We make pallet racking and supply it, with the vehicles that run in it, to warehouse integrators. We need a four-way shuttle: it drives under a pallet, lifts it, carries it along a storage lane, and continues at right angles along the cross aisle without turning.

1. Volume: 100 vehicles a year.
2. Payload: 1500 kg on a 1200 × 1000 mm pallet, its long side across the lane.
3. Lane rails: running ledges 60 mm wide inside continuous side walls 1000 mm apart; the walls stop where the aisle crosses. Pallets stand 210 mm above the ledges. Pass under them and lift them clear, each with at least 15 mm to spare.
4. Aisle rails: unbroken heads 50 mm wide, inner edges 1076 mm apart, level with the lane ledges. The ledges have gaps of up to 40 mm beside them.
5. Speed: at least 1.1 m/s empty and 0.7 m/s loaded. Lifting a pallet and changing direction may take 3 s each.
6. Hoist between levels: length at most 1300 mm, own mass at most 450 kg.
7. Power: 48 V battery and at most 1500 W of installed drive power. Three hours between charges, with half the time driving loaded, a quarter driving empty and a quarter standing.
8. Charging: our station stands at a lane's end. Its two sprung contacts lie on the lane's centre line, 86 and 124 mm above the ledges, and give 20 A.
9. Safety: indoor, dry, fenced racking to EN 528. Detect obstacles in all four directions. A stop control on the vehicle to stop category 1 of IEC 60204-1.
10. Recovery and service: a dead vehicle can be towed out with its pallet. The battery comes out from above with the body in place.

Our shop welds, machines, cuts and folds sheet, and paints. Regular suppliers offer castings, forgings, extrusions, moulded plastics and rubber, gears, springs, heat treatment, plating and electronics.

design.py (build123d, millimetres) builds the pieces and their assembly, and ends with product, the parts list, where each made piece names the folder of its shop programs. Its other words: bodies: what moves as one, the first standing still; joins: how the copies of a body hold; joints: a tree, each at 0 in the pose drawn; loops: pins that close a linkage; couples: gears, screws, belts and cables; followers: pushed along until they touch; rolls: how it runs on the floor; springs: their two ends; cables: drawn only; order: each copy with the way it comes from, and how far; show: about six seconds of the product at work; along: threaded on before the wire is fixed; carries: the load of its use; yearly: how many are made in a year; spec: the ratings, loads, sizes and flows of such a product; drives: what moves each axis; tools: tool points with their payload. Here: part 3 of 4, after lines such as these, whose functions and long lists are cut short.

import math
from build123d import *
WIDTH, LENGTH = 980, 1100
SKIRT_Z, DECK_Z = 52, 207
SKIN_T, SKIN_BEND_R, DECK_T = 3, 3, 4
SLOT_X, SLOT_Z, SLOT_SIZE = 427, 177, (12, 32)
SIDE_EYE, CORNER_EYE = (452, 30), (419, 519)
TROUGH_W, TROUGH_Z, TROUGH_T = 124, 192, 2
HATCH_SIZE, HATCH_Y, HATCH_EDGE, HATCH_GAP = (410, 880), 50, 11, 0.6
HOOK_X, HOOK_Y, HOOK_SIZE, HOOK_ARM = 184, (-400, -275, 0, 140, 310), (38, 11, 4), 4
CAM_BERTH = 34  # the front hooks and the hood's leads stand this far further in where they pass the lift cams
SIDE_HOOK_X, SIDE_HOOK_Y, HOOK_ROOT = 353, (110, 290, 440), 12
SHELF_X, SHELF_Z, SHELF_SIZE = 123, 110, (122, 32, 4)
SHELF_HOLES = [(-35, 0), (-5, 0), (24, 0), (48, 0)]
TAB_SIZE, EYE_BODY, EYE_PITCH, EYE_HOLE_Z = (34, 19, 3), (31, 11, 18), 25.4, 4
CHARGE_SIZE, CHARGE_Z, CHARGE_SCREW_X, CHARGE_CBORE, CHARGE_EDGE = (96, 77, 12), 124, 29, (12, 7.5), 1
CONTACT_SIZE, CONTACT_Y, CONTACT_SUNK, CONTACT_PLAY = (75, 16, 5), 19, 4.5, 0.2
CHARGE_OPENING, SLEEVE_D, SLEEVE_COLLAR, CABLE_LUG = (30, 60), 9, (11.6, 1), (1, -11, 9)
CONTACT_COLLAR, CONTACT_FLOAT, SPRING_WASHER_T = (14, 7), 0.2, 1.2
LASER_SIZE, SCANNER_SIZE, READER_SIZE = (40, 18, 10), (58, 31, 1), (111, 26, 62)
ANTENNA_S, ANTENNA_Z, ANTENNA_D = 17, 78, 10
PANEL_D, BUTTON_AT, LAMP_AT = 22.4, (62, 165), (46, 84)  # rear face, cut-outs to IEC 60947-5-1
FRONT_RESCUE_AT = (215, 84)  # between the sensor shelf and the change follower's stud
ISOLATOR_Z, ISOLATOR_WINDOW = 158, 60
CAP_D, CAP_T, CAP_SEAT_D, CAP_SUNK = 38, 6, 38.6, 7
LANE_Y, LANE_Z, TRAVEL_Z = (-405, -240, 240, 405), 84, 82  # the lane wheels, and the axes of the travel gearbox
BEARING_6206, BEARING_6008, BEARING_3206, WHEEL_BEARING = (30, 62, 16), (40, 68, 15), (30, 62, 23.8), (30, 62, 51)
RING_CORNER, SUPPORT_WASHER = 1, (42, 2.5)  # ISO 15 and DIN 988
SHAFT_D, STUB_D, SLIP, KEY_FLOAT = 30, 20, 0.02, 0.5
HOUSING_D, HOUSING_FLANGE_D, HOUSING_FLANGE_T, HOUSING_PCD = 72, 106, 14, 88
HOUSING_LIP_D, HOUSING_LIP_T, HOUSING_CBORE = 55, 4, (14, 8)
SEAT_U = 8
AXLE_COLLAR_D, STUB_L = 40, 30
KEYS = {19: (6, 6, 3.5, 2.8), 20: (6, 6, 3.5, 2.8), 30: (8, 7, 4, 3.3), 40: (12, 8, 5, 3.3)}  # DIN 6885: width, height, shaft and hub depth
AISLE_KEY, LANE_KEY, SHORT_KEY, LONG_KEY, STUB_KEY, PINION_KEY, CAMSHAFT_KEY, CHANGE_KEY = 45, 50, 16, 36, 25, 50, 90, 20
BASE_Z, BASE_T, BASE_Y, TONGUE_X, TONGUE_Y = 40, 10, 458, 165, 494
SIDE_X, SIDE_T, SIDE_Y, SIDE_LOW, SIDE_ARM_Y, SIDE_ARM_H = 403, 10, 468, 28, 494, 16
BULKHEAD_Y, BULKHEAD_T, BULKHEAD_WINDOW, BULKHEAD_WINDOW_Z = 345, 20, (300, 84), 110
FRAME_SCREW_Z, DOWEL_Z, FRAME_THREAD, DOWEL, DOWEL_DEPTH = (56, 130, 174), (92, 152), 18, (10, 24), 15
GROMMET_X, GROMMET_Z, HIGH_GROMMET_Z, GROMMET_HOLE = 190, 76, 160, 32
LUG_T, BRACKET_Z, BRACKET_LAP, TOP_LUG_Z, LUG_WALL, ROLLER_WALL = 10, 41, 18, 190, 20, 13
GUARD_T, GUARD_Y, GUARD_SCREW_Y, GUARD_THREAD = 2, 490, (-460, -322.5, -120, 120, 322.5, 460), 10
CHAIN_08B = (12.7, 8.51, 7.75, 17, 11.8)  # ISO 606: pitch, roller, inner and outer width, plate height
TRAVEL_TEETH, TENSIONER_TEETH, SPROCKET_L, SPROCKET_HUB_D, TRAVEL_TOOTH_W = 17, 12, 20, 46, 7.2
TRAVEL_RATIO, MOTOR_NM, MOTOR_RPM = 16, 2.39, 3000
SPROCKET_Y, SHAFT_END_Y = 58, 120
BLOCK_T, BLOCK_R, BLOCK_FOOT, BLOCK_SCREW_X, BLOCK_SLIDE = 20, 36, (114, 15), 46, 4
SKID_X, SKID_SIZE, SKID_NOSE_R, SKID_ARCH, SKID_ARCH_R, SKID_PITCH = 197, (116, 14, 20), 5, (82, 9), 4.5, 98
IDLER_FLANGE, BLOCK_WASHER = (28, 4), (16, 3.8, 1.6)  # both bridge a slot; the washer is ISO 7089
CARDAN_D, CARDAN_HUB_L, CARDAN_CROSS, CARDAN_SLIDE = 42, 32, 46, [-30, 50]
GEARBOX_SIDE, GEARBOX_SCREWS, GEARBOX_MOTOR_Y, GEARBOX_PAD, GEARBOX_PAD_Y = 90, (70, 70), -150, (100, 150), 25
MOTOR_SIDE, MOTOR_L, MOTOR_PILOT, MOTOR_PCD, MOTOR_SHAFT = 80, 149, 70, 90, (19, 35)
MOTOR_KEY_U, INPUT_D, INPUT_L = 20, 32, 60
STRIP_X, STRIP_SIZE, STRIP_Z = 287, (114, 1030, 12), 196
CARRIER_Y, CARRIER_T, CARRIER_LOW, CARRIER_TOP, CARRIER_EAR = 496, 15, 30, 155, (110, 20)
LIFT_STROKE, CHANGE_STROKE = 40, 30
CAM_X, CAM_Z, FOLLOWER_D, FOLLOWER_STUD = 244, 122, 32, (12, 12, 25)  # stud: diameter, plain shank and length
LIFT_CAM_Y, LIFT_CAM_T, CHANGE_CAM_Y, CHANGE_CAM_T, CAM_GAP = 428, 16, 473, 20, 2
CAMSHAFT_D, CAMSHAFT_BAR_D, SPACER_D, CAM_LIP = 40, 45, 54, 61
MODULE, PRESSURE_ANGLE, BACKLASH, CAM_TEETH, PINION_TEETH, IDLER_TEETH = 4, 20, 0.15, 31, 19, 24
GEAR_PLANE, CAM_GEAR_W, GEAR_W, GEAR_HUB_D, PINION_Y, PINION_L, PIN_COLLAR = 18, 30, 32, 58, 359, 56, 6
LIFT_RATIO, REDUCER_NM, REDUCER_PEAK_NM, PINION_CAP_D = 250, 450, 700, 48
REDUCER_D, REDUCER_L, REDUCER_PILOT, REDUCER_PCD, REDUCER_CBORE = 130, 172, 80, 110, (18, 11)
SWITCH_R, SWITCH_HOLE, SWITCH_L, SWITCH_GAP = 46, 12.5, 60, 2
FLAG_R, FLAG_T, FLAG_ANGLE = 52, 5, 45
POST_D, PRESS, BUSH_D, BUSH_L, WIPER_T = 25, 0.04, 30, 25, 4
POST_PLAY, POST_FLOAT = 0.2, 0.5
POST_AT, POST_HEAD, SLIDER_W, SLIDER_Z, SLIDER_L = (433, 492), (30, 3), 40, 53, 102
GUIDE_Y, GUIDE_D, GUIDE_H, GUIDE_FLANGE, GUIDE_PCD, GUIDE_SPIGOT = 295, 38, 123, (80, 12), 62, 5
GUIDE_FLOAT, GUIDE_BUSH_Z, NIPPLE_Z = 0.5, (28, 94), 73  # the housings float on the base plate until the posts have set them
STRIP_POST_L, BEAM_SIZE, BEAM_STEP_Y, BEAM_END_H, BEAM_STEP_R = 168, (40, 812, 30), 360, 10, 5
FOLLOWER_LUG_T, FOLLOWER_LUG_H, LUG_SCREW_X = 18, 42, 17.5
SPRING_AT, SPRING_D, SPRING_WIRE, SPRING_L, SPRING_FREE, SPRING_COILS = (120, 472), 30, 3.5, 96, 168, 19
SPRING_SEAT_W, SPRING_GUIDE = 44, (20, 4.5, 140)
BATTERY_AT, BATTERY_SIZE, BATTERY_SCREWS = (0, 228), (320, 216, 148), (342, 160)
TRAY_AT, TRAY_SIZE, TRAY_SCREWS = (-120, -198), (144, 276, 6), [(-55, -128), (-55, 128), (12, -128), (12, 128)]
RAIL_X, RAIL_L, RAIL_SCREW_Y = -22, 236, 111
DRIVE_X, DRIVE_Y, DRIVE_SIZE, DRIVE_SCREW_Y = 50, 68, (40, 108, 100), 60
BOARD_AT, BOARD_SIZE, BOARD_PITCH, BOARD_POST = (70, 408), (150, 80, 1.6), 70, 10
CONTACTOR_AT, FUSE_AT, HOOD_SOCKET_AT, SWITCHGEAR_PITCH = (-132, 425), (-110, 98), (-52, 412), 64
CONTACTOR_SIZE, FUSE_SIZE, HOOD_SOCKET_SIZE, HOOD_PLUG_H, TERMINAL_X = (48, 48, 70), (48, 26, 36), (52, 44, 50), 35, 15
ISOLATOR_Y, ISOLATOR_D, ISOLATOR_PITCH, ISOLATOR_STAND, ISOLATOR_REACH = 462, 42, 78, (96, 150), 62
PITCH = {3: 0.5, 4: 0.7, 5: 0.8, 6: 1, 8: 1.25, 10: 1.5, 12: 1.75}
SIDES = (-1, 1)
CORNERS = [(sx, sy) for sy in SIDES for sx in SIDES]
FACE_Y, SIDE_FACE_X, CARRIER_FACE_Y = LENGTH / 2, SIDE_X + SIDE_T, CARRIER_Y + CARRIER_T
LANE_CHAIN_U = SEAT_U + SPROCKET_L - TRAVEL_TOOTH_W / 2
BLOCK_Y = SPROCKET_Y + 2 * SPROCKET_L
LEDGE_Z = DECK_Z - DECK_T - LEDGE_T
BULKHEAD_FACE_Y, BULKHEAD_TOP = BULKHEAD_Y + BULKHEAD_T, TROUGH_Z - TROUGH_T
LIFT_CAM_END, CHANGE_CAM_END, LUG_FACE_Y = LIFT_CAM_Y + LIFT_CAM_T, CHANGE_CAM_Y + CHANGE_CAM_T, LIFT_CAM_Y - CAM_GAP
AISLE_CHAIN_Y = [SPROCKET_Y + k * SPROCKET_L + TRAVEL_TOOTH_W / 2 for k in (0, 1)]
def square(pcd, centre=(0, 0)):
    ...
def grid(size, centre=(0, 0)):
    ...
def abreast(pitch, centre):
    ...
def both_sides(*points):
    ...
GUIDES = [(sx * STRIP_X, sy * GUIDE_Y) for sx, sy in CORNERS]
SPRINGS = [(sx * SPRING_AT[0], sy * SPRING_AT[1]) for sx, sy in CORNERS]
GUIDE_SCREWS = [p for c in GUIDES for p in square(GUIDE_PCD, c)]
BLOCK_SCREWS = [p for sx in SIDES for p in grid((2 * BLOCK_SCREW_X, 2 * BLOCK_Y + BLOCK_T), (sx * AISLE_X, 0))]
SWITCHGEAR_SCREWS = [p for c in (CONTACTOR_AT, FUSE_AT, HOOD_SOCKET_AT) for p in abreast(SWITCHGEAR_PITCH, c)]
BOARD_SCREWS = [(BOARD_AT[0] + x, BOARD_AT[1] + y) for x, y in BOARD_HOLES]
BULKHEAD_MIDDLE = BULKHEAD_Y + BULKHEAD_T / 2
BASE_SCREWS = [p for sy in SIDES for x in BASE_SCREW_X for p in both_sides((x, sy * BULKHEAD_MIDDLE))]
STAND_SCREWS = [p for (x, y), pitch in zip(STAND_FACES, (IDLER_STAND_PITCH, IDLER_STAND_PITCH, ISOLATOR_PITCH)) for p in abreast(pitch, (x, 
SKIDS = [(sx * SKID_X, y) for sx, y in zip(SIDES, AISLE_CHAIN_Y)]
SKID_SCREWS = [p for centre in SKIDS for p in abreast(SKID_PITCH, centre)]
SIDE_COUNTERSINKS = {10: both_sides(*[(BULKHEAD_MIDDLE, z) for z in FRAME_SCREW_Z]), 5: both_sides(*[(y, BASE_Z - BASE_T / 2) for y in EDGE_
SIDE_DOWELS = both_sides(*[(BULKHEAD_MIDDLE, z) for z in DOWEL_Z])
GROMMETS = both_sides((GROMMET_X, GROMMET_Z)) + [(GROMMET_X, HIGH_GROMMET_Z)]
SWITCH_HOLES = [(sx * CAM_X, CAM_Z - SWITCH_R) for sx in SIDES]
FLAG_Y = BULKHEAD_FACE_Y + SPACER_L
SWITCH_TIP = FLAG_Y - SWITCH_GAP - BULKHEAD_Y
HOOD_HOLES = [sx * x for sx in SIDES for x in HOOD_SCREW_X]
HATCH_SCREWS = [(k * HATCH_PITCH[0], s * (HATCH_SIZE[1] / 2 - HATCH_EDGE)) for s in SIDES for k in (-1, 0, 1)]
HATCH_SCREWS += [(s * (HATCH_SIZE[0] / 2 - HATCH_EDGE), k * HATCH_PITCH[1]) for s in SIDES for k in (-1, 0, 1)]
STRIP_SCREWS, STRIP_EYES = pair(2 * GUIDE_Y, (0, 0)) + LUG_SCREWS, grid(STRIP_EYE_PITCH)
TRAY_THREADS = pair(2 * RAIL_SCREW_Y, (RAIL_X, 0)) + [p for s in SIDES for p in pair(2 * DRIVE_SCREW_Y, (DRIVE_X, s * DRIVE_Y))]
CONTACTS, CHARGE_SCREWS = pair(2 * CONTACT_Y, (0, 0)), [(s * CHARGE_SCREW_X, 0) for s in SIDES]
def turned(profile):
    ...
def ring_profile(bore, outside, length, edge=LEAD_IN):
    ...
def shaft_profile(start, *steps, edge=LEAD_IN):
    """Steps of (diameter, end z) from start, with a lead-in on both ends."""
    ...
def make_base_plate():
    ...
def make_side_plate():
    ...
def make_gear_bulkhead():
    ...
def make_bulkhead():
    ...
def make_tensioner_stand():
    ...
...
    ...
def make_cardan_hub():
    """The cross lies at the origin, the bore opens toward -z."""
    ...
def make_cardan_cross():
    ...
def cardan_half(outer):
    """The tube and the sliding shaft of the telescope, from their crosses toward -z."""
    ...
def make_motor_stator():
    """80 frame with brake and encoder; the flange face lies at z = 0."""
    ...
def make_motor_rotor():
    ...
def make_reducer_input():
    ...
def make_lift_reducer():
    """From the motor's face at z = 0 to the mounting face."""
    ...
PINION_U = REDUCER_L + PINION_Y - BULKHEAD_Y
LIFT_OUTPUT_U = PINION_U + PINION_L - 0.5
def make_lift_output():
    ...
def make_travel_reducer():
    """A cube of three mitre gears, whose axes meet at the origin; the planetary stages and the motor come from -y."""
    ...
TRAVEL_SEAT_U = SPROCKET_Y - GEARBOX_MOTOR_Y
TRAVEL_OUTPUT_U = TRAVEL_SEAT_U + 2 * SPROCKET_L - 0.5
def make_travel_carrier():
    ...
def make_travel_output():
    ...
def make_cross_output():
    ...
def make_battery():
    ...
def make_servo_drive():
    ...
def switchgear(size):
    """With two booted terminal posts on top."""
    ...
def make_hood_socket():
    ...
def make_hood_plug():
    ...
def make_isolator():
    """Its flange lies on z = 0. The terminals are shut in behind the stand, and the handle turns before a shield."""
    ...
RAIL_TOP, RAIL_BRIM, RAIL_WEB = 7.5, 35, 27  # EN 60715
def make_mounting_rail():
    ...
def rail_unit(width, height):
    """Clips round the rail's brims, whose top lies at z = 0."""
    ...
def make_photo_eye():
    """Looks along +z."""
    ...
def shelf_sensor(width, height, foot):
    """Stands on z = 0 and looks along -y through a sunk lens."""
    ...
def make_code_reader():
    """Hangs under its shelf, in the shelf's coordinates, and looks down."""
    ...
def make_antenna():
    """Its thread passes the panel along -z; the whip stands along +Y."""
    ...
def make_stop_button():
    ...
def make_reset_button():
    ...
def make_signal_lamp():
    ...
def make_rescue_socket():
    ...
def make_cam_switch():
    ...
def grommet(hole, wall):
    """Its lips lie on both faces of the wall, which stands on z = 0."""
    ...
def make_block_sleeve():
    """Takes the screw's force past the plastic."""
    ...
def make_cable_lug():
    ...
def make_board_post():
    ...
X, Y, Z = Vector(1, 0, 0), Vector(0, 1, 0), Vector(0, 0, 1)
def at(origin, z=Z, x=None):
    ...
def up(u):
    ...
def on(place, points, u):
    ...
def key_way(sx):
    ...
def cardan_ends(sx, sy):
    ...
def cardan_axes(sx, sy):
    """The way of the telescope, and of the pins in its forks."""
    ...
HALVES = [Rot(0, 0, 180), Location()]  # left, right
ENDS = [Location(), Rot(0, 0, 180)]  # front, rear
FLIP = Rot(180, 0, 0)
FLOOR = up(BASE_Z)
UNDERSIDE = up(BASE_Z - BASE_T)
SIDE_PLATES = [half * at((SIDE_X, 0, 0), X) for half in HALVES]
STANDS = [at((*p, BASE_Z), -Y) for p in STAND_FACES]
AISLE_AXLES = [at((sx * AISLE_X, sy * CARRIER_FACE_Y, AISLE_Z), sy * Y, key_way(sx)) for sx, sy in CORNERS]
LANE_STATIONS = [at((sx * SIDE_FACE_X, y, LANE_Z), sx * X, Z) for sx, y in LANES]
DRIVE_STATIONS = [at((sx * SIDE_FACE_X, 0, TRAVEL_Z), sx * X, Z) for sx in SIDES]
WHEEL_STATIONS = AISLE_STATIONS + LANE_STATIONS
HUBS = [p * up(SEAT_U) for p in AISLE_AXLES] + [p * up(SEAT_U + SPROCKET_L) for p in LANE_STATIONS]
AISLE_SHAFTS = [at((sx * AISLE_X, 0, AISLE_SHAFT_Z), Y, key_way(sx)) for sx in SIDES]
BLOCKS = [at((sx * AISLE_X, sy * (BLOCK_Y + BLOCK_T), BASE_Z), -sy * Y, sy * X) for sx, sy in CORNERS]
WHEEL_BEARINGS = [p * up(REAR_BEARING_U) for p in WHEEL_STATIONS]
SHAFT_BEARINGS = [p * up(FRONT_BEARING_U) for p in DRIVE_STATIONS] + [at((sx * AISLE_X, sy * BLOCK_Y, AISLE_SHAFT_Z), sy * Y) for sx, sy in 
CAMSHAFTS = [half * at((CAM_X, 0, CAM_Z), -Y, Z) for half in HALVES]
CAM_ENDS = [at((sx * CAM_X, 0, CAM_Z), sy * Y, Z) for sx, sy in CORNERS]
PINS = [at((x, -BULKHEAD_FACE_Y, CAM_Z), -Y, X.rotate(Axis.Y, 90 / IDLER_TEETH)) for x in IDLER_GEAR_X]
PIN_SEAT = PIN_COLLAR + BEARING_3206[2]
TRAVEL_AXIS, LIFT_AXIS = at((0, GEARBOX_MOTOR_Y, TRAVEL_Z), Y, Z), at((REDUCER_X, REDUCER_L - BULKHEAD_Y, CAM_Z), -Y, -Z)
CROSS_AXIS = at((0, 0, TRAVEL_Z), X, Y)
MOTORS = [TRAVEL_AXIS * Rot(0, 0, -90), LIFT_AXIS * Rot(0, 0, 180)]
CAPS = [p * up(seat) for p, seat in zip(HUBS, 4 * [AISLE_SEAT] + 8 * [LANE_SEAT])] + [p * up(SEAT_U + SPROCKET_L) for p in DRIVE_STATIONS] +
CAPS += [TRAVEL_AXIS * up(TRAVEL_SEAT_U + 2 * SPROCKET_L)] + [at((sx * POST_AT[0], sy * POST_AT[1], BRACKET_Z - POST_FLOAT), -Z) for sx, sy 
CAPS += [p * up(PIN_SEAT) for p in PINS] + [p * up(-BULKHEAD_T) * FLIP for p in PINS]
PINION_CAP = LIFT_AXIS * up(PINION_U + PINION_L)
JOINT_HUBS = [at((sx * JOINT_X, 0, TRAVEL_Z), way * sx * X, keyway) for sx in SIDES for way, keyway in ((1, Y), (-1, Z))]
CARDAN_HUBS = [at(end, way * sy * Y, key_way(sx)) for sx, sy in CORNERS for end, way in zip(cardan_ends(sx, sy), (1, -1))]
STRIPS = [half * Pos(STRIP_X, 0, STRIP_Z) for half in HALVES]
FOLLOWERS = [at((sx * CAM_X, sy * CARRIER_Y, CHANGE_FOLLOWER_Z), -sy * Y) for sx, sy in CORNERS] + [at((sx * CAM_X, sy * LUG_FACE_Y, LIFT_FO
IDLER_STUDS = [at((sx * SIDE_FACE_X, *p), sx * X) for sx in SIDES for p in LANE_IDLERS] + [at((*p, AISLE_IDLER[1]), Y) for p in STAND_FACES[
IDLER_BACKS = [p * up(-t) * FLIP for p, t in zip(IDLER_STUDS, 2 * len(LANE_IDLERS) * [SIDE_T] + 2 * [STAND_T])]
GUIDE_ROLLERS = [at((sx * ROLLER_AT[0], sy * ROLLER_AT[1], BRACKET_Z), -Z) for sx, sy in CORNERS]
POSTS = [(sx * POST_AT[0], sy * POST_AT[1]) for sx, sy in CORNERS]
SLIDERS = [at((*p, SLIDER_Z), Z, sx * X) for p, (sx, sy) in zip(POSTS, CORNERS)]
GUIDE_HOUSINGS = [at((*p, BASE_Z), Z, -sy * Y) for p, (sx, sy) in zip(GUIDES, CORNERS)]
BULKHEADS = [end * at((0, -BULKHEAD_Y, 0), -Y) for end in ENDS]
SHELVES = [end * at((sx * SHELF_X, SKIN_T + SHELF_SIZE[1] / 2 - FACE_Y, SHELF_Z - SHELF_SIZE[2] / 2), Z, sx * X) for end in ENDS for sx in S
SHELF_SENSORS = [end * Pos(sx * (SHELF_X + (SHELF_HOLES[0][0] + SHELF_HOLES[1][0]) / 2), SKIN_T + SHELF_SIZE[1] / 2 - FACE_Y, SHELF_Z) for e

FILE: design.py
SIDE_SENSORS = [Rot(0, 0, sx * 90) * Pos(0, SKIN_T + SHELF_SIZE[1] / 2 - WIDTH / 2, SHELF_Z) for sx in SIDES]
SHELVES += [p * Pos(-(SHELF_HOLES[0][0] + SHELF_HOLES[1][0]) / 2, 0, -SHELF_SIZE[2] / 2) for p in SIDE_SENSORS]
HOOKS = [at((sx * (HOOK_X - CAM_BERTH * (y == HOOK_Y[0])), y, LEDGE_Z), -sx * Y, sx * X) for sx in SIDES for y in HOOK_Y]
HOOKS += [at((sx * SIDE_HOOK_X, y, DECK_Z - SKIN_T), -sx * Y, sx * X) for sx in SIDES for y in SIDE_HOOK_Y]
EYE_Z, EYE_Y = DECK_Z - SKIN_T - TAB_SIZE[1], FACE_Y - SKIN_T - TAB_SIZE[1]
EYES = [at((sx * SIDE_EYE[0], SIDE_EYE[1], EYE_Z), Z, sx * Y) for sx in SIDES] + [at((CORNER_EYE[0], sy * CORNER_EYE[1], EYE_Z), Z, -sy * X) for sy in SIDES]
EYES += [at((SLOT_X, sy * EYE_Y, SLOT_Z), sy * Y, -sy * Z) for sy in SIDES]
CHARGER = at((0, -FACE_Y, CHARGE_Z), -Y)
CABLE_LUGS = [p * FLIP for p in on(CHARGER, CONTACTS, CONTACT_BACK)]
ANTENNA = facet_plane(1).location * Pos(ANTENNA_S, ANTENNA_Z)
RESET, STOP, RESCUE, LAMP = [at((x, FACE_Y, z), Y) for x, z in both_sides(BUTTON_AT, LAMP_AT)]
FRONT_RESCUE = at((FRONT_RESCUE_AT[0], -FACE_Y, FRONT_RESCUE_AT[1]), -Y)
ISOLATOR = at((0, ISOLATOR_Y, ISOLATOR_Z), Y)
TRAY = Pos(*TRAY_AT, BASE_Z)
RAIL_UNITS = {"Converter": (-75, 50, 110), "Controller": (2, 100, 96), "Safety relay": (64.5, 22.5, 112), "Radio": (89, 25, 90), "Control fuse": (109, 13, 70)}


def lug_place(sx, sy, z):
    """Flat lugs are turned over for the other hand."""
    return at((0, 0, z + LUG_T * (sx != sy)), sx * sy * Z, sx * X)


def rail_piece(name):
    y, width, height = RAIL_UNITS[name]
    return TRAY * Pos(RAIL_X, y, TRAY_SIZE[2] + RAIL_TOP) * rail_unit(width, height)


def copies(piece, places):
    return [place * piece for place in places]


if __name__ == "__main__":
    travel_sprocket = make_travel_sprocket()
    assembly = Compound(children=[
        UNDERSIDE * make_base_plate(),  # Base plate-1
        *copies(make_side_plate(), SIDE_PLATES),  # Side plate
        BULKHEADS[0] * make_gear_bulkhead(),  # Gear bulkhead-1
        BULKHEADS[1] * make_bulkhead(),  # Bulkhead-1
        *copies(screw("ISO10642", 8, 25), [p * FLIP for p in on(UNDERSIDE, BASE_SCREWS, 0)]),  # Base screw
        *copies(screw("ISO10642", 10, 25), [q for p in SIDE_PLATES for q in on(p, SIDE_COUNTERSINKS[10], SIDE_T)]),  # Frame screw
        *copies(screw("ISO10642", 5, 20), [q for p in SIDE_PLATES for q in on(p, SIDE_COUNTERSINKS[5], SIDE_T)]),  # Edge screw
        *copies(turned(shaft_profile(0, DOWEL, edge=1)), [q for p in SIDE_PLATES for q in on(p, SIDE_DOWELS, SIDE_T - DOWEL[1])]),  # Dowel
        *copies(make_tensioner_stand(), STANDS[:2]),  # Tensioner stand
        STANDS[2] * make_isolator_stand(),  # Isolator stand-1
        *copies(screw("ISO10642", 6, 20), [p * FLIP for p in on(UNDERSIDE, STAND_SCREWS, 0)]),  # Stand screw
        *copies(make_corner_bracket(), [lug_place(sx, sy, BRACKET_Z) for sx, sy in CORNERS]),  # Corner bracket
        *copies(make_post_lug(), [lug_place(sx, sy, TOP_LUG_Z) for sx, sy in CORNERS]),  # Post lug
        *copies(roller_stud(*GUIDE_ROLLER), GUIDE_ROLLERS),  # Guide roller stud
        *copies(roller_ring(*GUIDE_ROLLER), GUIDE_ROLLERS),  # Guide roller
        Location() * make_front_plate(),  # Front plate-1
        ENDS[1] * make_rear_plate(),  # Rear plate-1
        HALVES[0] * make_left_cover(),  # Left cover-1
        Location() * make_right_cover(),  # Right cover-1
        *copies(make_trough(), [half * Pos(STRIP_X, 0) for half in HALVES]),  # Trough
        up(DECK_Z - DECK_T) * make_deck_frame(),  # Deck frame-1
        Pos(0, HATCH_Y, LEDGE_Z) * make_hatch_ledge(),  # Hatch ledge-1
        *copies(make_loom_hook(), HOOKS),  # Loom hook
        Pos(0, HATCH_Y, DECK_Z - DECK_T) * make_hatch(),  # Hatch-1
        *copies(screw("ISO10642", 5, 10), on(Pos(0, HATCH_Y), HATCH_SCREWS, DECK_Z)),  # Hatch screw
        *copies(screw("ISO7380", 5, 12), [Pos(x, sy * BULKHEAD_MIDDLE, TROUGH_Z) for sy in SIDES for x in HOOD_HOLES]),  # Hood screw
        *copies(make_sensor_shelf(), SHELVES),  # Sensor shelf
        *copies(make_sensor_tab(), [p * at((0, -EYE_BODY[1] / 2, 0), -Y) for p in EYES]),  # Sensor tab
        *copies(make_photo_eye(), EYES),  # Photo eye
        *copies(screw("ISO7380", 3, 14), [p * at((s * EYE_PITCH / 2, EYE_BODY[1] / 2, EYE_HOLE_Z), Y) for p in EYES for s in SIDES]),  # Eye screw
        *copies(shelf_sensor(*LASER_SIZE), SHELF_SENSORS[::2]),  # Distance laser
        *copies(shelf_sensor(*SCANNER_SIZE), SHELF_SENSORS[1::2] + SIDE_SENSORS),  # Obstacle sensor
        SHELVES[0] * up(-SHELF_SIZE[2] / 2) * make_code_reader(),  # Code reader-1
        *copies(screw("ISO4762", 4, 10), [q * FLIP for p in SHELVES for q in on(p, SHELF_HOLES[:2], -SHELF_SIZE[2] / 2)] + on(SHELVES[0], SHELF_HOLES[2:], SHELF_SIZE[2] / 2)),  # Sensor screw
        CHARGER * make_charging_block(),  # Charging block-1
        *copies(make_charging_contact(), on(CHARGER, CONTACTS, CHARGE_SIZE[2] - CONTACT_SUNK)),  # Charging contact
        *copies(screw("ISO10642", 5, 30), on(CHARGER, CONTACTS, CHARGE_SIZE[2] - CONTACT_SUNK + CONTACT_SIZE[2])),  # Contact screw
        *copies(make_contact_sleeve(), on(CHARGER, CONTACTS, 0)),  # Contact sleeve
        *copies(tube(11, 2.85, SPRING_WASHER_T), [p * up(CABLE_LUG[0]) for p in CABLE_LUGS]),  # Contact washer
        *copies(nut(5, 8, 4.7), [p * up(CABLE_LUG[0] + SPRING_WASHER_T) for p in CABLE_LUGS]),  # Contact nut
        *copies(make_cable_lug(), CABLE_LUGS),  # Cable lug
        *copies(make_block_sleeve(), on(CHARGER, CHARGE_SCREWS, 0)),  # Block sleeve
        *copies(screw("ISO4762", 6, 16), on(CHARGER, CHARGE_SCREWS, CHARGE_SIZE[2] - CHARGE_CBORE[1] + SLEEVE_COLLAR[1])),  # Block screw
        *copies(nut(6, 10, 5.2), [p * FLIP for p in on(CHARGER, CHARGE_SCREWS, -SKIN_T)]),  # Block nut
        ANTENNA * make_antenna(),  # Antenna-1
        ANTENNA * up(-SKIN_T) * FLIP * nut(ANTENNA_D, 16, 5),  # Antenna nut-1
        STOP * make_stop_button(),  # Stop button-1
        STOP * up(-SKIN_T) * FLIP * nut(22, 28, 6),  # Stop button nut-1
        RESET * make_reset_button(),  # Reset button-1
        LAMP * make_signal_lamp(),  # Signal lamp-1
        *copies(make_rescue_socket(), [RESCUE, FRONT_RESCUE]),  # Rescue socket
        *copies(nut(22, 28, 6), [p * up(-SKIN_T) * FLIP for p in (RESET, LAMP, RESCUE, FRONT_RESCUE)]),  # Panel nut
        *copies(make_aisle_hub(), HUBS[:4]),  # Aisle hub
        *copies(make_wheel_hub(), HUBS[4:]),  # Wheel hub
        *copies(make_aisle_tyre(), HUBS[:4]),  # Aisle tyre
        *copies(make_lane_tyre(), HUBS[4:]),  # Lane tyre
        *copies(make_end_cap(), CAPS),  # End cap
        PINION_CAP * make_pinion_cap(),  # Pinion cap-1
        *copies(screw("ISO10642", 8, 20), [p * up(CAP_T) for p in [*CAPS, PINION_CAP]]),  # Cap screw
        *copies(make_wheel_housing(), WHEEL_STATIONS),  # Wheel housing
        *copies(make_shaft_housing(), DRIVE_STATIONS),  # Shaft housing
        *copies(screw("ISO4762", 8, 16), [q for p in WHEEL_STATIONS + DRIVE_STATIONS for q in on(p, square(HOUSING_PCD), HOUSING_FLANGE_T - HOUSING_CBORE[1])]),  # Housing screw
        *copies(inner_ring(*WHEEL_BEARING), WHEEL_BEARINGS),  # Wheel bearing inner ring
        *copies(outer_ring(*WHEEL_BEARING), WHEEL_BEARINGS),  # Wheel bearing outer ring
        *copies(inner_ring(*BEARING_6206), SHAFT_BEARINGS),  # Bearing inner ring
        *copies(outer_ring(*BEARING_6206), SHAFT_BEARINGS),  # Bearing outer ring
        *copies(tube(SUPPORT_WASHER[0], 5.95, SUPPORT_WASHER[1]), [p * up(WASHER_U) for p in DRIVE_STATIONS] + [p * up(-BLOCK_Y) for p in AISLE_SHAFTS]),  # Support washer
        *copies(make_circlip(), [p * up(SEAT_U) for p in WHEEL_STATIONS + DRIVE_STATIONS] + [p * up(PIN_SEAT) for p in PINS]),  # Circlip
        *copies(make_aisle_axle(), AISLE_AXLES),  # Aisle axle
        *copies(make_lane_axle(), LANE_STATIONS),  # Lane axle
        *copies(make_half_shaft(), DRIVE_STATIONS),  # Half shaft
        *copies(make_aisle_shaft(), AISLE_SHAFTS),  # Aisle shaft
        *copies(key(SHAFT_D, AISLE_KEY), [p * up(AISLE_KEY_U) for p in AISLE_AXLES]),  # Aisle key
        *copies(key(SHAFT_D, LANE_KEY), [p * up(LANE_KEY_U) for p in LANE_STATIONS]),  # Lane key
        *copies(key(SHAFT_D, SHORT_KEY), [p * up(SHORT_KEY_U) for p in DRIVE_STATIONS]),  # Short key
        *copies(make_change_key(), [p * up(CHANGE_KEY_Y) for p in CAM_ENDS]),  # Change key
        *copies(key(SHAFT_D, LONG_KEY), [p * up(SPROCKET_Y + SPROCKET_L) for p in AISLE_SHAFTS] + [TRAVEL_AXIS * up(TRAVEL_SEAT_U + SPROCKET_L)]),  # Long key
        *copies(key(STUB_D, STUB_KEY), [p * up(STUB_KEY_U) for p in AISLE_AXLES] + [AISLE_SHAFTS[sx > 0] * up(sy * (SHAFT_END_Y + STUB_L / 2)) for sx, sy in CORNERS]),  # Stub key
        *copies(key(STUB_D, STUB_KEY), [p * up(INNER_KEY_U) for p in DRIVE_STATIONS] + [CROSS_AXIS * up(sx * CROSS_KEY_X) for sx in SIDES]),  # Stub key
        *copies(travel_sprocket, [p * up(SEAT_U) for p in LANE_STATIONS + DRIVE_STATIONS]),  # Travel sprocket
        *copies(travel_sprocket, [p * up(SPROCKET_Y + k * SPROCKET_L) * FLIP for k, p in enumerate(AISLE_SHAFTS, 1)] + [TRAVEL_AXIS * up(TRAVEL_SEAT_U + k * SPROCKET_L) * FLIP for k in (1, 2)]),  # Travel sprocket
        *copies(make_aisle_spacer(), [p * up(SPROCKET_Y + k * SPROCKET_L) for k, p in zip((1, 0), AISLE_SHAFTS)]),  # Aisle spacer
        *copies(make_shaft_block(), BLOCKS),  # Shaft block

        *copies(tube(*BLOCK_WASHER), on(FLOOR, BLOCK_SCREWS, BLOCK_FOOT[1])),  # Shaft block washer
        *copies(screw("ISO4762", 8, 25), on(FLOOR, BLOCK_SCREWS, BLOCK_FOOT[1] + BLOCK_WASHER[2])),  # Shaft block screw
        *copies(roller_chain(LANE_WHEELS, CHAIN_08B), [half * at((SIDE_FACE_X + LANE_CHAIN_U, 0, 0), X) for half in HALVES]),  # Lane chain
        *copies(roller_chain(AISLE_WHEELS, CHAIN_08B), [Pos(0, y) * half * at((0, 0, 0), -Y) for half, y in zip(HALVES, AISLE_CHAIN_Y)]),  # Aisle chain
        *copies(make_chain_skid(), [at((x, y + SKID_SIZE[2] / 2, BASE_Z), -Y) for x, y in SKIDS]),  # Chain skid
        *copies(screw("ISO10642", 5, 20), [p * FLIP for p in on(UNDERSIDE, SKID_SCREWS, 0)]),  # Skid screw
        *copies(make_tensioner_stud(), IDLER_STUDS),  # Tensioner stud
        *copies(make_tensioner_roller(), IDLER_STUDS),  # Tensioner roller
        *copies(tube(20, 4.75, 2), IDLER_BACKS),  # Tensioner washer
        *copies(nut(10, 16, 8.4), [p * up(2) for p in IDLER_BACKS]),  # Tensioner nut
        *copies(make_chain_guard(), HALVES),  # Chain guard
        *copies(screw("ISO7380", 5, 10), [half * Pos(SIDE_X + SIDE_T / 2, y, SIDE_LOW - GUARD_T) * FLIP for half in HALVES for y in GUARD_SCREW_Y]),  # Guard screw
        *copies(make_cardan_hub(), CARDAN_HUBS),  # Cardan hub
        *copies(screw("ISO4026", 6, 8), [p * at((STUB_D / 2 + KEYS[STUB_D][1] - KEYS[STUB_D][2] + 8, 0, STUB_L / 2 - 1 - CARDAN_CROSS), X) for p in CARDAN_HUBS + JOINT_HUBS]),  # Set screw
        *copies(make_cardan_cross(), [at(end, key_way(sx).cross(cardan_axes(sx, sy)[1]), key_way(sx)) for sx, sy in CORNERS for end in cardan_ends(sx, sy)]),  # Cardan cross
        *copies(cardan_half(True), [at(cardan_ends(*c)[0], -cardan_axes(*c)[0], cardan_axes(*c)[1]) for c in CORNERS]),  # Cardan tube
        *copies(cardan_half(False), [at(cardan_ends(*c)[1], *cardan_axes(*c)) for c in CORNERS]),  # Cardan slider
        *copies(make_cardan_hub(), JOINT_HUBS),  # Joint hub
        *copies(make_cardan_cross(), JOINT_HUBS[::2]),  # Joint cross
        up(TRAVEL_Z) * make_travel_reducer(),  # Travel reducer-1
        TRAVEL_AXIS * make_reducer_input(),  # Travel input-1
        TRAVEL_AXIS * make_travel_carrier(),  # Travel carrier-1
        TRAVEL_AXIS * make_travel_output(),  # Travel output-1
        CROSS_AXIS * make_cross_output(),  # Cross output-1
        *copies(make_motor_stator(), MOTORS),  # Motor stator
        *copies(make_motor_rotor(), [TRAVEL_AXIS, LIFT_AXIS]),  # Motor rotor
        *copies(key(MOTOR_SHAFT[0], STUB_KEY), [p * up(MOTOR_KEY_U) for p in (TRAVEL_AXIS, LIFT_AXIS)]),  # Motor key
        *copies(screw("ISO4762", 6, 20), [q * FLIP for p in MOTORS for q in on(p, square(MOTOR_PCD), -10)]),  # Motor screw
        *copies(screw("ISO7380", 8, 20), [p * FLIP for p in on(UNDERSIDE, grid(GEARBOX_SCREWS) + GUIDE_SCREWS, 0)]),  # Foot screw
        LIFT_AXIS * make_lift_reducer(),  # Lift reducer-1
        LIFT_AXIS * make_reducer_input(),  # Lift input-1
        LIFT_AXIS * make_lift_output(),  # Lift output-1
        *copies(screw("ISO4762", 10, 25), on(LIFT_AXIS, square(REDUCER_PCD), REDUCER_L + BULKHEAD_T - REDUCER_CBORE[1])),  # Reducer screw
        LIFT_AXIS * up(PINION_U + PINION_L / 2) * key(CAMSHAFT_D, PINION_KEY),  # Pinion key-1
        LIFT_AXIS * up(PINION_U) * make_lift_pinion(),  # Lift pinion-1
        *copies(make_idler_pin(), PINS),  # Idler pin
        *copies(inner_ring(*BEARING_3206), [p * up(PIN_COLLAR) for p in PINS]),  # Idler bearing inner ring
        *copies(outer_ring(*BEARING_3206), [p * up(PIN_COLLAR) for p in PINS]),  # Idler bearing outer ring
        *copies(make_idler_gear(), [p * up(PIN_COLLAR - IDLER_LIP) for p in PINS]),  # Idler gear
        *copies(make_camshaft(), CAMSHAFTS),  # Camshaft
        *copies(inner_ring(*BEARING_6008), [p * up(BEARING_Y) for p in CAM_ENDS]),  # Cam bearing inner ring
        *copies(outer_ring(*BEARING_6008), [p * up(BEARING_Y) for p in CAM_ENDS]),  # Cam bearing outer ring
        *copies(key(CAMSHAFT_D, CAMSHAFT_KEY), [p * up(CAMSHAFT_KEY_Y) for p in CAM_ENDS]),  # Camshaft key
        *copies(make_cam_gear(), [p * up(BULKHEAD_FACE_Y) for p in CAM_ENDS[:2]]),  # Cam gear
        *copies(make_cam_flag(), [p * up(FLAG_Y) for p in CAM_ENDS[2:]]),  # Cam flag
        *copies(make_cam_spacer(), [p * up(LIFT_CAM_END) for p in CAM_ENDS] + [p * up(y) for y in (BULKHEAD_FACE_Y, FLAG_Y + FLAG_T) for p in CAM_ENDS[2:]]),  # Cam spacer
        *copies(make_lift_cam(), [CAMSHAFTS[sx > 0] * up(LIFT_CAM_Y if sx != sy else -LIFT_CAM_END) for sx, sy in CORNERS]),  # Lift cam
        *copies(make_change_cam(), [CAMSHAFTS[sx > 0] * up(CHANGE_CAM_Y if sx != sy else -CHANGE_CAM_END) for sx, sy in CORNERS]),  # Change cam
        *copies(roller_stud(*FOLLOWER), FOLLOWERS),  # Follower stud
        *copies(roller_ring(*FOLLOWER), FOLLOWERS),  # Follower roller
        *copies(nut(12, 18, 6), [p * up(-t) * FLIP for p, t in zip(FOLLOWERS, 4 * [CARRIER_T] + 4 * [FOLLOWER_LUG_T])]),  # Follower nut
        *copies(make_carrier_plate(), [end * at((0, -CARRIER_Y, 0), -Y) for end in ENDS]),  # Carrier plate
        *copies(make_slider(), SLIDERS),  # Slider
        *copies(make_spring_seat(), [at((x, y, BASE_Z + SPRING_L), Z, -math.copysign(1, y) * X) for x, y in SPRINGS]),  # Spring seat
        *copies(make_return_spring(), on(FLOOR, SPRINGS, 0)),  # Return spring
        *copies(make_spring_guide(), on(FLOOR, SPRINGS, 0)),  # Spring guide
        *copies(screw("ISO4762", 10, 150), on(FLOOR, SPRINGS, SPRING_GUIDE[2])),  # Spring guide screw
        *copies(make_carrier_post(), on(Location(), POSTS, TOP_LUG_Z + LUG_T)),  # Carrier post
        *copies(make_guide_housing(), GUIDE_HOUSINGS),  # Guide housing
        *copies(make_guide_bush(), [p * up(z) for p in SLIDERS for z in (0, SLIDER_L - BUSH_L)] + [p * up(z) for p in GUIDE_HOUSINGS for z in GUIDE_BUSH_Z]),  # Guide bush
        *copies(turned(ring_profile(POST_D - POST_PLAY, BUSH_D, WIPER_T)), [p * up(GUIDE_H - WIPER_T) for p in GUIDE_HOUSINGS]),  # Wiper
        *copies(make_grease_nipple(), [p * at((SLIDER_W / 2, 0, SLIDER_L / 2), X) for p in SLIDERS] + [p * at((GUIDE_D / 2, 0, NIPPLE_Z), X) for p in GUIDE_HOUSINGS]),  # Grease nipple
        *copies(make_lifting_strip(), STRIPS),  # Lifting strip
        *copies(make_lift_beam(), [p * up(-BEAM_SIZE[2]) * FLIP for p in STRIPS]),  # Lift beam
        *copies(make_strip_post(), on(Location(), GUIDES, STRIP_Z)),  # Strip post
        *copies(make_follower_lug(), [STRIPS[sx > 0] * at((0, sx * sy * (LUG_FACE_Y - FOLLOWER_LUG_T / 2) + FOLLOWER_LUG_T / 2, 0), -Y) for sx, sy in CORNERS]),  # Follower lug
        *copies(screw("ISO10642", 8, 25), [q for p in STRIPS for q in on(p, STRIP_SCREWS, STRIP_SIZE[2])]),  # Strip screw
        *copies(grommet(GROMMET_HOLE, BULKHEAD_T), on(BULKHEADS[1], GROMMETS, 0)),  # Bulkhead grommet
        *copies(make_cam_switch(), on(BULKHEADS[1], SWITCH_HOLES, 0)),  # Cam switch
        *copies(nut(12, 18, 6), on(BULKHEADS[1], SWITCH_HOLES, BULKHEAD_T) + on(BULKHEADS[1], SWITCH_HOLES, -6)),  # Switch nut
        Pos(*BATTERY_AT, BASE_Z) * make_battery(),  # Battery-1
        *copies(screw("ISO4762", 8, 12), on(FLOOR, grid(BATTERY_SCREWS, BATTERY_AT), 4)),  # Battery screw
        TRAY * make_electrical_tray(),  # Electrical tray-1
        *copies(screw("ISO4762", 6, 12), on(TRAY, TRAY_SCREWS, TRAY_SIZE[2])),  # Tray screw
        TRAY * Pos(RAIL_X, 0, TRAY_SIZE[2]) * make_mounting_rail(),  # Mounting rail-1
        *copies(screw("ISO4762", 4, 6), on(TRAY, TRAY_THREADS[:2], TRAY_SIZE[2] + 1)),  # Rail screw
        rail_piece("Converter"),  # Converter-1
        rail_piece("Controller"),  # Controller-1
        rail_piece("Safety relay"),  # Safety relay-1
        rail_piece("Radio"),  # Radio-1
        rail_piece("Control fuse"),  # Control fuse-1
        *copies(make_servo_drive(), [TRAY * Pos(DRIVE_X, 0, TRAY_SIZE[2]) * half * Pos(0, DRIVE_Y) for half in HALVES]),  # Servo drive
        *copies(screw("ISO4762", 4, 8), on(TRAY, TRAY_THREADS[2:], TRAY_SIZE[2] + 3)),  # Drive screw
        Pos(*CONTACTOR_AT, BASE_Z) * switchgear(CONTACTOR_SIZE),  # Contactor-1
        ISOLATOR * make_isolator(),  # Isolator-1
        Pos(*FUSE_AT, BASE_Z) * switchgear(FUSE_SIZE),  # Fuse holder-1
        Pos(*HOOD_SOCKET_AT, BASE_Z) * make_hood_socket(),  # Hood socket-1
        Pos(*HOOD_SOCKET_AT, BASE_Z + HOOD_SOCKET_SIZE[2]) * make_hood_plug(),  # Hood plug-1
        *copies(screw("ISO4762", 5, 12), on(FLOOR, SWITCHGEAR_SCREWS, 4) + on(ISOLATOR, abreast(ISOLATOR_PITCH, (0, 0)), 4)),  # Switchgear screw
        *copies(make_board_post(), on(FLOOR, BOARD_SCREWS, 0)),  # Board post
        Pos(*BOARD_AT, BASE_Z + BOARD_POST) * make_interface_board(),  # Interface board-1
        *copies(screw("ISO4762", 3, 6), on(FLOOR, BOARD_SCREWS, BOARD_POST + BOARD_SIZE[2])),  # Board screw
    ])


# The product
def n(name, *numbers):
    return [f"{name}-{k}" for k in numbers or (1,)]


def lot(name, count, index=1):
    """The index-th lot of count copies."""
    return n(name, *range(count * (index - 1) + 1, count * index + 1))


def made(material, finish, *names):
    return {name: {"folder": name.lower().replace(" ", "_"), "material": material, "finish": finish} for name in names}


def bought(what, finish="steel", grams=None, threads=None, **more):
    return {"bought": what, "finish": finish, **({"grams": grams} if grams else {}), **({"threads": threads} if threads else {}), **more}


def thread(d, start, end, male=False, pitch=None):
    return {"male": male, "d": d, "pitch": pitch or PITCH[d], "from": list(start), "to": list(end)}


def hinge(name, base, place, axis=None, **more):
    origin = place if isinstance(place, Vector) else place.position
    return {"name": name, "type": "hinge", "on": base, "moves": name, "at": list(origin), "axis": list(axis or Plane(place).z_dir), **more}


def slide(name, base, origin, axis, travel):
    return {"name": name, "type": "slide", "on": base, "moves": name, "at": list(origin), "axis": list(axis), "range": travel}


def put(names, way=None, travel=60):
    return {"put": names, **({"from": list(way), "travel": travel} if way is not None else {})}


def led(names, *moves):
    """Several straight moves, from its place outward."""
    return {"put": names, "path": [list(move) for move in moves]}


def laid(names):
    return {"put": names, "in_place": "threaded"}


def bearing(k, kind="Bearing"):
    return n(f"{kind} inner ring", k) + n(f"{kind} outer ring", k)


def cap(k):
    return n("End cap", k) + n("Cap screw", k)


ORANGE, GREY, BLACK = "#dd8a14 paint", "#96989a paint", "black plastic"
STEEL, SHAFTING = "mild steel S235", "steel C45"
MOTOR, CARDAN = "servo motor 48 V 750 W 3000 rpm, 80 frame, with 24 V brake and multi-turn encoder", "telescopic cardan shaft 42, bores 20, 120 N m"
TRAVEL_UNIT = f"planetary reducer 80, {TRAVEL_RATIO}:1, on a spiral bevel gearbox 90, 1:1, with through shaft and second pinion, 120 N m"
LIFT_UNIT = f"three-stage planetary reducer {REDUCER_D}, {LIFT_RATIO}:1, {REDUCER_NM} N m rated, {REDUCER_PEAK_NM} N m at starting"
JOINT, TENSIONER = "single universal joint DIN 808, 42, bores 20", f"idler sprocket 08B, {TENSIONER_TEETH} teeth, on ball bearings, M10 stud with a {IDLER_FLANGE[0]} flange"
HOOD_CONNECTOR = "modular connector with locking lever: 2 contacts 40 A, 48 signal contacts, 1 coaxial"
SET_THREAD = [thread(6, (CARDAN_D / 2, 0, STUB_L / 2 - 1 - CARDAN_CROSS), (STUB_D / 2 + KEYS[STUB_D][3], 0, STUB_L / 2 - 1 - CARDAN_CROSS))]
PANEL_THREAD = [thread(22, (0, 0, 0), (0, 0, -14), True, 1)]
MOTOR_THREADS = [thread(6, (x, y, 0), (x, y, 14)) for x, y in square(MOTOR_PCD)]
SENSOR_THREADS = [thread(4, (x, 0, 0), (x, 0, 9)) for x in (-15, 15)]

pieces = {
    **made(STEEL, GREY, "Base plate", "Side plate", "Gear bulkhead", "Bulkhead", "Corner bracket", "Post lug", "Carrier plate", "Slider", "Spring seat"),
    **made(STEEL, ORANGE, "Front plate", "Rear plate", "Left cover", "Right cover", "Trough", "Deck frame", "Hatch ledge", "Hatch", "Sensor shelf", "Sensor tab", "Loom hook"),
    **made("structural steel S355", "zinc steel", "Lifting strip", "Lift beam", "Follower lug"),
    **made(STEEL, "zinc steel", "Spring guide", "Shaft block", "Cam flag", "Tensioner stand", "Isolator stand"),
    **made(STEEL, "#202224 paint", "Chain guard"),
    **made(SHAFTING, "blackened steel", "Wheel housing", "Shaft housing", "Guide housing", "Travel sprocket", "Aisle spacer", "Cam spacer"),
    **made(SHAFTING, "steel", "Aisle axle", "Lane axle", "Half shaft", "Aisle shaft", "Idler pin"),
    **made("alloy steel 42CrMo4", "steel", "Camshaft"),
    **made("alloy steel 42CrMo4", "chrome", "Strip post", "Carrier post"),
    **made("case-hardening steel 16MnCr5", "steel", "Lift cam", "Change cam", "Cam gear", "Lift pinion", "Idler gear"),
    **made("aluminium 6061-T6", "#9c9ea0 paint", "Aisle hub", "Wheel hub"),
    **made(SHAFTING, "#9c9ea0 paint", "End cap", "Pinion cap"),
    **made("aluminium 5052-H32", "aluminium", "Electrical tray"),
    **made("TPU", "#2c2e24 plastic", "Aisle tyre", "Lane tyre"),
    **made("phosphor bronze", "bronze", "Guide bush"),
    **made("spring steel", "steel", "Return spring"),
    **made("acetal (POM)", "#e0c020 plastic", "Charging block"),
    **made("acetal (POM)", BLACK, "Chain skid"),
    **made("copper", "silver", "Charging contact", "Contact sleeve"),
    **made("FR4", "green", "Interface board"),
    **{name: bought(size, "blackened steel") for name, size in {
        "Hatch screw": "ISO10642 M5x10", "Hood screw": "ISO7380 M5x12", "Guard screw": "ISO7380 M5x10", "Eye screw": "ISO7380 M3x14", "Sensor screw": "ISO4762 M4x10", "Block screw": "ISO4762 M6x16",
        "Cap screw": "ISO10642 M8x20", "Housing screw": "ISO4762 M8x16", "Shaft block screw": "ISO4762 M8x25", "Set screw": "ISO4026 M6x8", "Motor screw": "ISO4762 M6x20",
        "Foot screw": "ISO7380 M8x20", "Reducer screw": "ISO4762 M10x25", "Spring guide screw": "ISO4762 M10x150", "Battery screw": "ISO4762 M8x12", "Tray screw": "ISO4762 M6x12",
        "Base screw": "ISO10642 M8x25", "Frame screw": "ISO10642 M10x25", "Edge screw": "ISO10642 M5x20", "Stand screw": "ISO10642 M6x20", "Dowel": "ISO2338 10x24",
        "Rail screw": "ISO4762 M4x6", "Drive screw": "ISO4762 M4x8", "Switchgear screw": "ISO4762 M5x12", "Board screw": "ISO4762 M3x6", "Skid screw": "ISO10642 M5x20"}.items()},
    # The fine-pitch thin nuts have the sizes of ISO 4035 but are ordered as ISO 8675 or with their sensor and antenna
    **{name: bought(size, "zinc steel") for name, size in {
        "Contact screw": "ISO10642 M5x30", "Strip screw": "ISO10642 M8x25", "Contact nut": "ISO4032 M5", "Block nut": "ISO4032 M6", "Tensioner nut": "ISO4032 M10", "Tensioner washer": "ISO7089 M10",
        "Shaft block washer": "ISO7089 M8", "Follower nut": "ISO4035 M12x1.5", "Switch nut": "ISO4035 M12x1", "Antenna nut": "ISO4035 M10x0.75"}.items()},
    **{name: bought(f"parallel key DIN 6885 A {KEYS[d][0]}x{KEYS[d][1]}x{length}") for name, (d, length) in {
        "Aisle key": (SHAFT_D, AISLE_KEY), "Lane key": (SHAFT_D, LANE_KEY), "Short key": (SHAFT_D, SHORT_KEY), "Long key": (SHAFT_D, LONG_KEY),
        "Stub key": (STUB_D, STUB_KEY), "Motor key": (MOTOR_SHAFT[0], STUB_KEY), "Pinion key": (CAMSHAFT_D, PINION_KEY), "Camshaft key": (CAMSHAFT_D, CAMSHAFT_KEY)}.items()},
    "Change key": bought(f"parallel key DIN 6885 B 8x7x{CHANGE_KEY}"),
    **{f"{name} {ring} ring": bought(what, grams=grams) for name, (what, *masses) in {
        "Wheel bearing": ("sealed double-row tapered roller bearing 30x62x51, preset", 260, 400), "Bearing": ("ball bearing 6206-2RS C3 30x62x16", 60, 140),
        "Cam bearing": ("ball bearing 6008-2RS C3 40x68x15", 65, 125), "Idler bearing": ("double-row ball bearing 3206-2RS C3 30x62x23.8", 95, 195)}.items() for ring, grams in zip(("inner", "outer"), masses)},
    "Support washer": bought("support washer DIN 988 S 30x42x2.5, hardened"),
    "Contact washer": bought("conical spring washer DIN 6796 5", "zinc steel"),
    "Wiper": bought("shaft wiper 25x30x4", "black rubber", material="rubber NBR"),
    "Grease nipple": bought("grease nipple DIN 71412 M6", "zinc steel", threads=[thread(6, (0, 0, 0), (0, 0, -4.5), True)]),
    "Circlip": bought("internal retaining clip DIN 472 62x2", "blackened steel", material="spring steel", flexible=True),
    "Follower stud": bought("needle roller cam follower KR32", threads=[thread(12, (0, 0, -FOLLOWER_STUD[1]), (0, 0, -FOLLOWER_STUD[2]), True, 1.5)]),
    "Follower roller": bought("needle roller cam follower KR32"),
    "Tensioner stud": bought(TENSIONER, threads=[thread(10, (0, 0, 0), (0, 0, -IDLER[1]), True)]),
    "Tensioner roller": bought(TENSIONER, "blackened steel"),
    "Guide roller stud": bought("polyurethane guide roller 42 on ball bearings, M10 stud", "blackened steel", threads=[thread(10, (0, 0, 0), (0, 0, -GUIDE_ROLLER[1]), True)]),
    "Guide roller": bought("polyurethane guide roller 42 on ball bearings, M10 stud", BLACK, 60),
    "Lane chain": bought("roller chain ISO 606 08B-1, 176 links", "blackened steel", 1560),
    "Aisle chain": bought("roller chain ISO 606 08B-1, 72 links", "blackened steel", 640),
    "Joint hub": bought(JOINT, "blackened steel", threads=SET_THREAD),
    "Joint cross": bought(JOINT),
    "Cardan hub": bought(CARDAN, "blackened steel", threads=SET_THREAD),
    "Cardan cross": bought(CARDAN),
    "Cardan tube": bought(CARDAN, "blackened steel"),
    "Cardan slider": bought(CARDAN),
    "Motor stator": bought(MOTOR, "#202224 paint", 2700),
    "Motor rotor": bought(MOTOR, grams=900),
    "Travel reducer": bought(TRAVEL_UNIT, "#34557c paint", 5500, [thread(6, (x, GEARBOX_MOTOR_Y, z), (x, GEARBOX_MOTOR_Y + 14, z)) for x, z in square(MOTOR_PCD)] + [thread(8, (*p, -GEARBOX_SIDE / 2), (*p, 16 - GEARBOX_SIDE / 2)) for p in grid(GEARBOX_SCREWS)]),
    "Travel input": bought(TRAVEL_UNIT),
    "Travel carrier": bought(TRAVEL_UNIT),
    "Travel output": bought(TRAVEL_UNIT, threads=[thread(8, (0, 0, TRAVEL_OUTPUT_U), (0, 0, TRAVEL_OUTPUT_U - THREAD_DEPTH))]),
    "Cross output": bought(TRAVEL_UNIT),
    "Lift reducer": bought(LIFT_UNIT, "#34557c paint", 9000, MOTOR_THREADS + [thread(10, (x, y, REDUCER_L), (x, y, REDUCER_L - 20)) for x, y in square(REDUCER_PCD)]),
    "Lift input": bought(LIFT_UNIT),
    "Lift output": bought(LIFT_UNIT, threads=[thread(8, (0, 0, LIFT_OUTPUT_U), (0, 0, LIFT_OUTPUT_U - THREAD_DEPTH))]),
    "Battery": bought("LiFePO4 battery 48 V 30 Ah with protection circuit, thermistor, CAN and a fused charge port that is dead until the charger answers", "#24384e paint", 16000),
    "Servo drive": bought("servo drive 48 V, 25 A, 60 A peak, with safe torque off", "#202224 paint", 600),
    "Contactor": bought("DC contactor 100 A, coil 24 V", BLACK, 400),
    "Isolator": bought("lockable battery isolator switch 100 A with long neck and enclosed terminals", "#b02018 plastic", 300),
    "Hood socket": bought(HOOD_CONNECTOR, "#8a9096 paint", 220),
    "Hood plug": bought(HOOD_CONNECTOR, "#8a9096 paint", 180),
    "Fuse holder": bought("fuse holder with 60 A 80 V fuse", BLACK, 90),
    "Mounting rail": bought("top-hat rail EN 60715 35x7.5", "zinc steel"),
    "Converter": bought("DC converter 48 V to 24 V 120 W, for rail", "aluminium", 510),
    "Control fuse": bought("fuse terminal 10 mm2 with 5 A 80 V fuse, for rail", "#8a9096 plastic", 40),
    "Cable lug": bought("angled ring terminal M5, 6 mm2", "tin", material="copper"),
    "Controller": bought("programmable controller 24 V with CAN and Ethernet, for rail", "#50565c plastic", 420),
    "Safety relay": bought("two-channel safety relay 24 V with delayed contacts and monitored reset, for rail", "#e0c020 plastic", 180),
    "Radio": bought("wireless module 2.4 and 5.8 GHz, 24 V 6 W, for rail", "#8a9096 plastic", 250),
    "Bulkhead grommet": bought("cable grommet for hole 32, wall 20", "black rubber", material="rubber EPDM"),
    "Block sleeve": bought("collared spacer sleeve 6.6x9x5.5", "zinc steel"),
    "Board post": bought("hexagon spacer M3x10, male and female", "brass", threads=[thread(3, (0, 0, 0), (0, 0, -6), True), thread(3, (0, 0, BOARD_POST), (0, 0, 2))]),
    "Photo eye": bought("photoelectric sensor 24 V, 11x31x18", BLACK, 20),
    "Distance laser": bought("laser distance sensor 24 V", "#c8ccd0 plastic", 90, SENSOR_THREADS),
    "Obstacle sensor": bought("optical obstacle sensor 24 V", "#3c1014 plastic", 110, SENSOR_THREADS),
    "Code reader": bought("position code reader 24 V", BLACK, 260, [thread(4, (x, y, 0), (x, y, -9)) for x, y in SHELF_HOLES[2:]]),
    "Cam switch": bought("inductive proximity switch M12x1x60, range 4, 24 V", "nickel", 30, [thread(12, (0, 0, SWITCH_TIP - SWITCH_L), (0, 0, SWITCH_TIP), True, 1)]),
    "Antenna": bought("whip antenna 2.4 and 5.8 GHz, panel mount", BLACK, 35, [thread(ANTENNA_D, (0, 0, 0), (0, 0, -11), True, 0.75)]),
    "Stop button": bought("emergency stop button 22 mm, two break contacts", "#c01810 plastic", 45, PANEL_THREAD),
    "Reset button": bought("push button 22 mm, one make contact", "#2050b0 plastic", 30, PANEL_THREAD),
    "Signal lamp": bought("signal lamp with buzzer 22 mm, 24 V", "#30a040 plastic", 25, PANEL_THREAD),
    "Rescue socket": bought("two-pole panel socket 22 mm with cap, 24 V", BLACK, 25, PANEL_THREAD),
    **{name: bought("ring nut M22x1", BLACK, 4, [thread(22, (0, 0, 0), (0, 0, 6), False, 1)]) for name in ("Stop button nut", "Panel nut")},
}

SIDE_NAMES, END_NAMES = {-1: "left", 1: "right"}, {-1: "front", 1: "rear"}
bodies = {
    "chassis": n("Base plate"),
    "travel": n("Travel output") + n("Travel sprocket", 13, 14) + n("Long key", 3) + cap(19),
    "travel carrier": n("Travel carrier"),
    "travel rotor": n("Motor rotor", 1) + n("Motor key", 1) + n("Travel input"),
    "lane shaft": n("Cross output") + lot("Joint hub", 4) + lot("Joint cross", 2) + lot("Set screw", 4, 3) + lot("Stub key", 4, 3) + n("Travel sprocket", 9, 10) + cap(13) + cap(14)
    + [part for name in ("Half shaft", "Short key", "Support washer", "Bearing inner ring") for part in lot(name, 2)],
    "lift drive": n("Lift output") + n("Pinion key") + n("Lift pinion") + n("Pinion cap") + n("Cap screw", len(CAPS) + 1),
    "lift rotor": n("Motor rotor", 2) + n("Motor key", 2) + n("Lift input"),
}
joints = [
    hinge("travel", "chassis", TRAVEL_AXIS * up(TRAVEL_SEAT_U), Y),
    hinge("travel carrier", "chassis", TRAVEL_AXIS * up(INPUT_L + 20), Y),
    hinge("travel rotor", "chassis", TRAVEL_AXIS, Y),
    hinge("lane shaft", "chassis", Vector(0, 0, TRAVEL_Z), -X),
    hinge("lift drive", "chassis", LIFT_AXIS * up(REDUCER_L), Y),
    hinge("lift rotor", "chassis", LIFT_AXIS, Y),
]
couples = [
    {"follows": "lane shaft", "drive": "travel", "ratio": 1, "between": ["Cross output-1", "Travel output-1"], "unit": True},
    {"follows": "travel carrier", "drive": "lane shaft", "ratio": -1, "between": ["Travel carrier-1", "Cross output-1"], "unit": True},
    {"follows": "travel rotor", "drive": "travel carrier", "ratio": TRAVEL_RATIO, "between": ["Travel input-1", "Travel carrier-1"], "unit": True},
    {"follows": "lift rotor", "drive": "lift drive", "ratio": LIFT_RATIO, "between": ["Lift input-1", "Lift output-1"], "unit": True},
]
loops, followers, springs = [], [], []


def joined(name, others, how):
    return [[name, other, how] for other in others]


def chained(follows, drive, wheel, driver, chain, ratio=1):
    return {"follows": follows, "drive": drive, "between": [wheel, driver], "belt": chain, "ratio": ratio, **({"crossed": True} if ratio < 0 else {})}


def meshed(follower, driver):
    """Each is a joint, its gear and the number of teeth."""
    return {"follows": follower[0], "drive": driver[0], "between": [follower[1], driver[1]], "ratio": -driver[2] / follower[2]}


AXLES, TYRES, WHEEL_HUBS = [lot(aisle, 4) + lot(lane, 8) for aisle, lane in (("Aisle axle", "Lane axle"), ("Aisle tyre", "Lane tyre"), ("Aisle hub", "Wheel hub"))]


def wheel_parts(k):
    return [AXLES[k - 1], TYRES[k - 1], WHEEL_HUBS[k - 1]] + n("Wheel bearing inner ring", k) + cap(k)


def cartridge_parts(k):
    return n("Wheel housing", k) + n("Wheel bearing outer ring", k) + n("Circlip", k) + lot("Housing screw", 4, k)


train = [("lift drive", "Lift pinion-1", PINION_TEETH)]
couples.append(meshed(("right camshaft", "Cam gear-2", CAM_TEETH), train[0]))
for k, pin in enumerate(PINS, 1):
    bodies[f"idler {k}"] = n("Idler gear", k) + n("Idler bearing outer ring", k) + n("Circlip", 14 + k)
    joints.append(hinge(f"idler {k}", "chassis", pin * up(GEAR_PLANE), Y))
    train.append((f"idler {k}", f"Idler gear-{k}", IDLER_TEETH))
train.append(("left camshaft", "Cam gear-1", CAM_TEETH))
couples += [meshed(follower, driver) for driver, follower in zip(train, train[1:])]

for e, sy in enumerate(SIDES, 1):
    name, ends = f"{END_NAMES[sy]} wheel change", (2 * e - 1, 2 * e)
    bodies[name] = n("Carrier plate", e) + lot("Guide bush", 4, e) + [part for c in ends for part in cartridge_parts(c) + n("Slider", c) + n("Grease nipple", c) + n("Spring seat", c) + n("Follower stud", c) + n("Follower nut", c)]
    joints.append(slide(name, "chassis", (POST_AT[0], sy * POST_AT[1], SLIDER_Z + SLIDER_L / 2), Z, [0, CHANGE_STROKE]))
    followers.append({"joint": name, "between": [f"Follower roller-{2 * e}", f"Change cam-{2 * e}"], "toward": 1})
    springs += [{"copy": f"Return spring-{c}", "from": ["chassis", [*SPRINGS[c - 1], BASE_Z]], "to": [name, [*SPRINGS[c - 1], BASE_Z + SPRING_L]]} for c in ends]

for s, sx in enumerate(SIDES, 1):
    side, ends = SIDE_NAMES[sx], (s, s + 2)
    bodies[f"{side} aisle shaft"] = n("Aisle shaft", s) + n("Aisle spacer", s) + n("Long key", s) + n("Support washer", 2 + s) + n("Travel sprocket", 10 + s)
    bodies[f"{side} aisle shaft"] += [part for c in ends for part in n("Bearing inner ring", 2 + c) + n("Stub key", 4 + c) + n("Cardan hub", 2 * c - 1) + n("Set screw", 2 * c - 1)]
    bodies[f"{side} camshaft"] = n("Camshaft", s) + n("Cam gear", s) + n("Cam spacer", 4 + s, 6 + s) + n("Cam flag", s)
    bodies[f"{side} camshaft"] += [part for c in ends for part in n("Cam bearing inner ring", c) + n("Camshaft key", c) + n("Lift cam", c) + n("Cam spacer", c) + n("Change key", c) + n("Change cam", c) + cap(14 + c)]
    bodies[f"{side} pallet lift"] = n("Lifting strip", s) + n("Lift beam", s) + lot("Strip screw", len(STRIP_SCREWS), s) + [part for c in ends for part in n("Strip post", c) + n("Follower lug", c) + n("Follower stud", 4 + c) + n("Follower nut", 4 + c)]
    joints += [
        hinge(f"{side} aisle shaft", "chassis", AISLE_SHAFTS[s - 1], Y),
        hinge(f"{side} camshaft", "chassis", CAMSHAFTS[s - 1], Y),
        slide(f"{side} pallet lift", "chassis", (sx * STRIP_X, -GUIDE_Y, BASE_Z + GUIDE_BUSH_Z[1]), Z, [0, LIFT_STROKE]),
    ]
    couples.append(chained(f"{side} aisle shaft", "travel", f"Travel sprocket-{10 + s}", f"Travel sprocket-{12 + s}", f"Aisle chain-{s}"))
    followers.append({"joint": f"{side} pallet lift", "between": [f"Follower roller-{4 + s}", f"Lift cam-{s}"], "toward": -1})
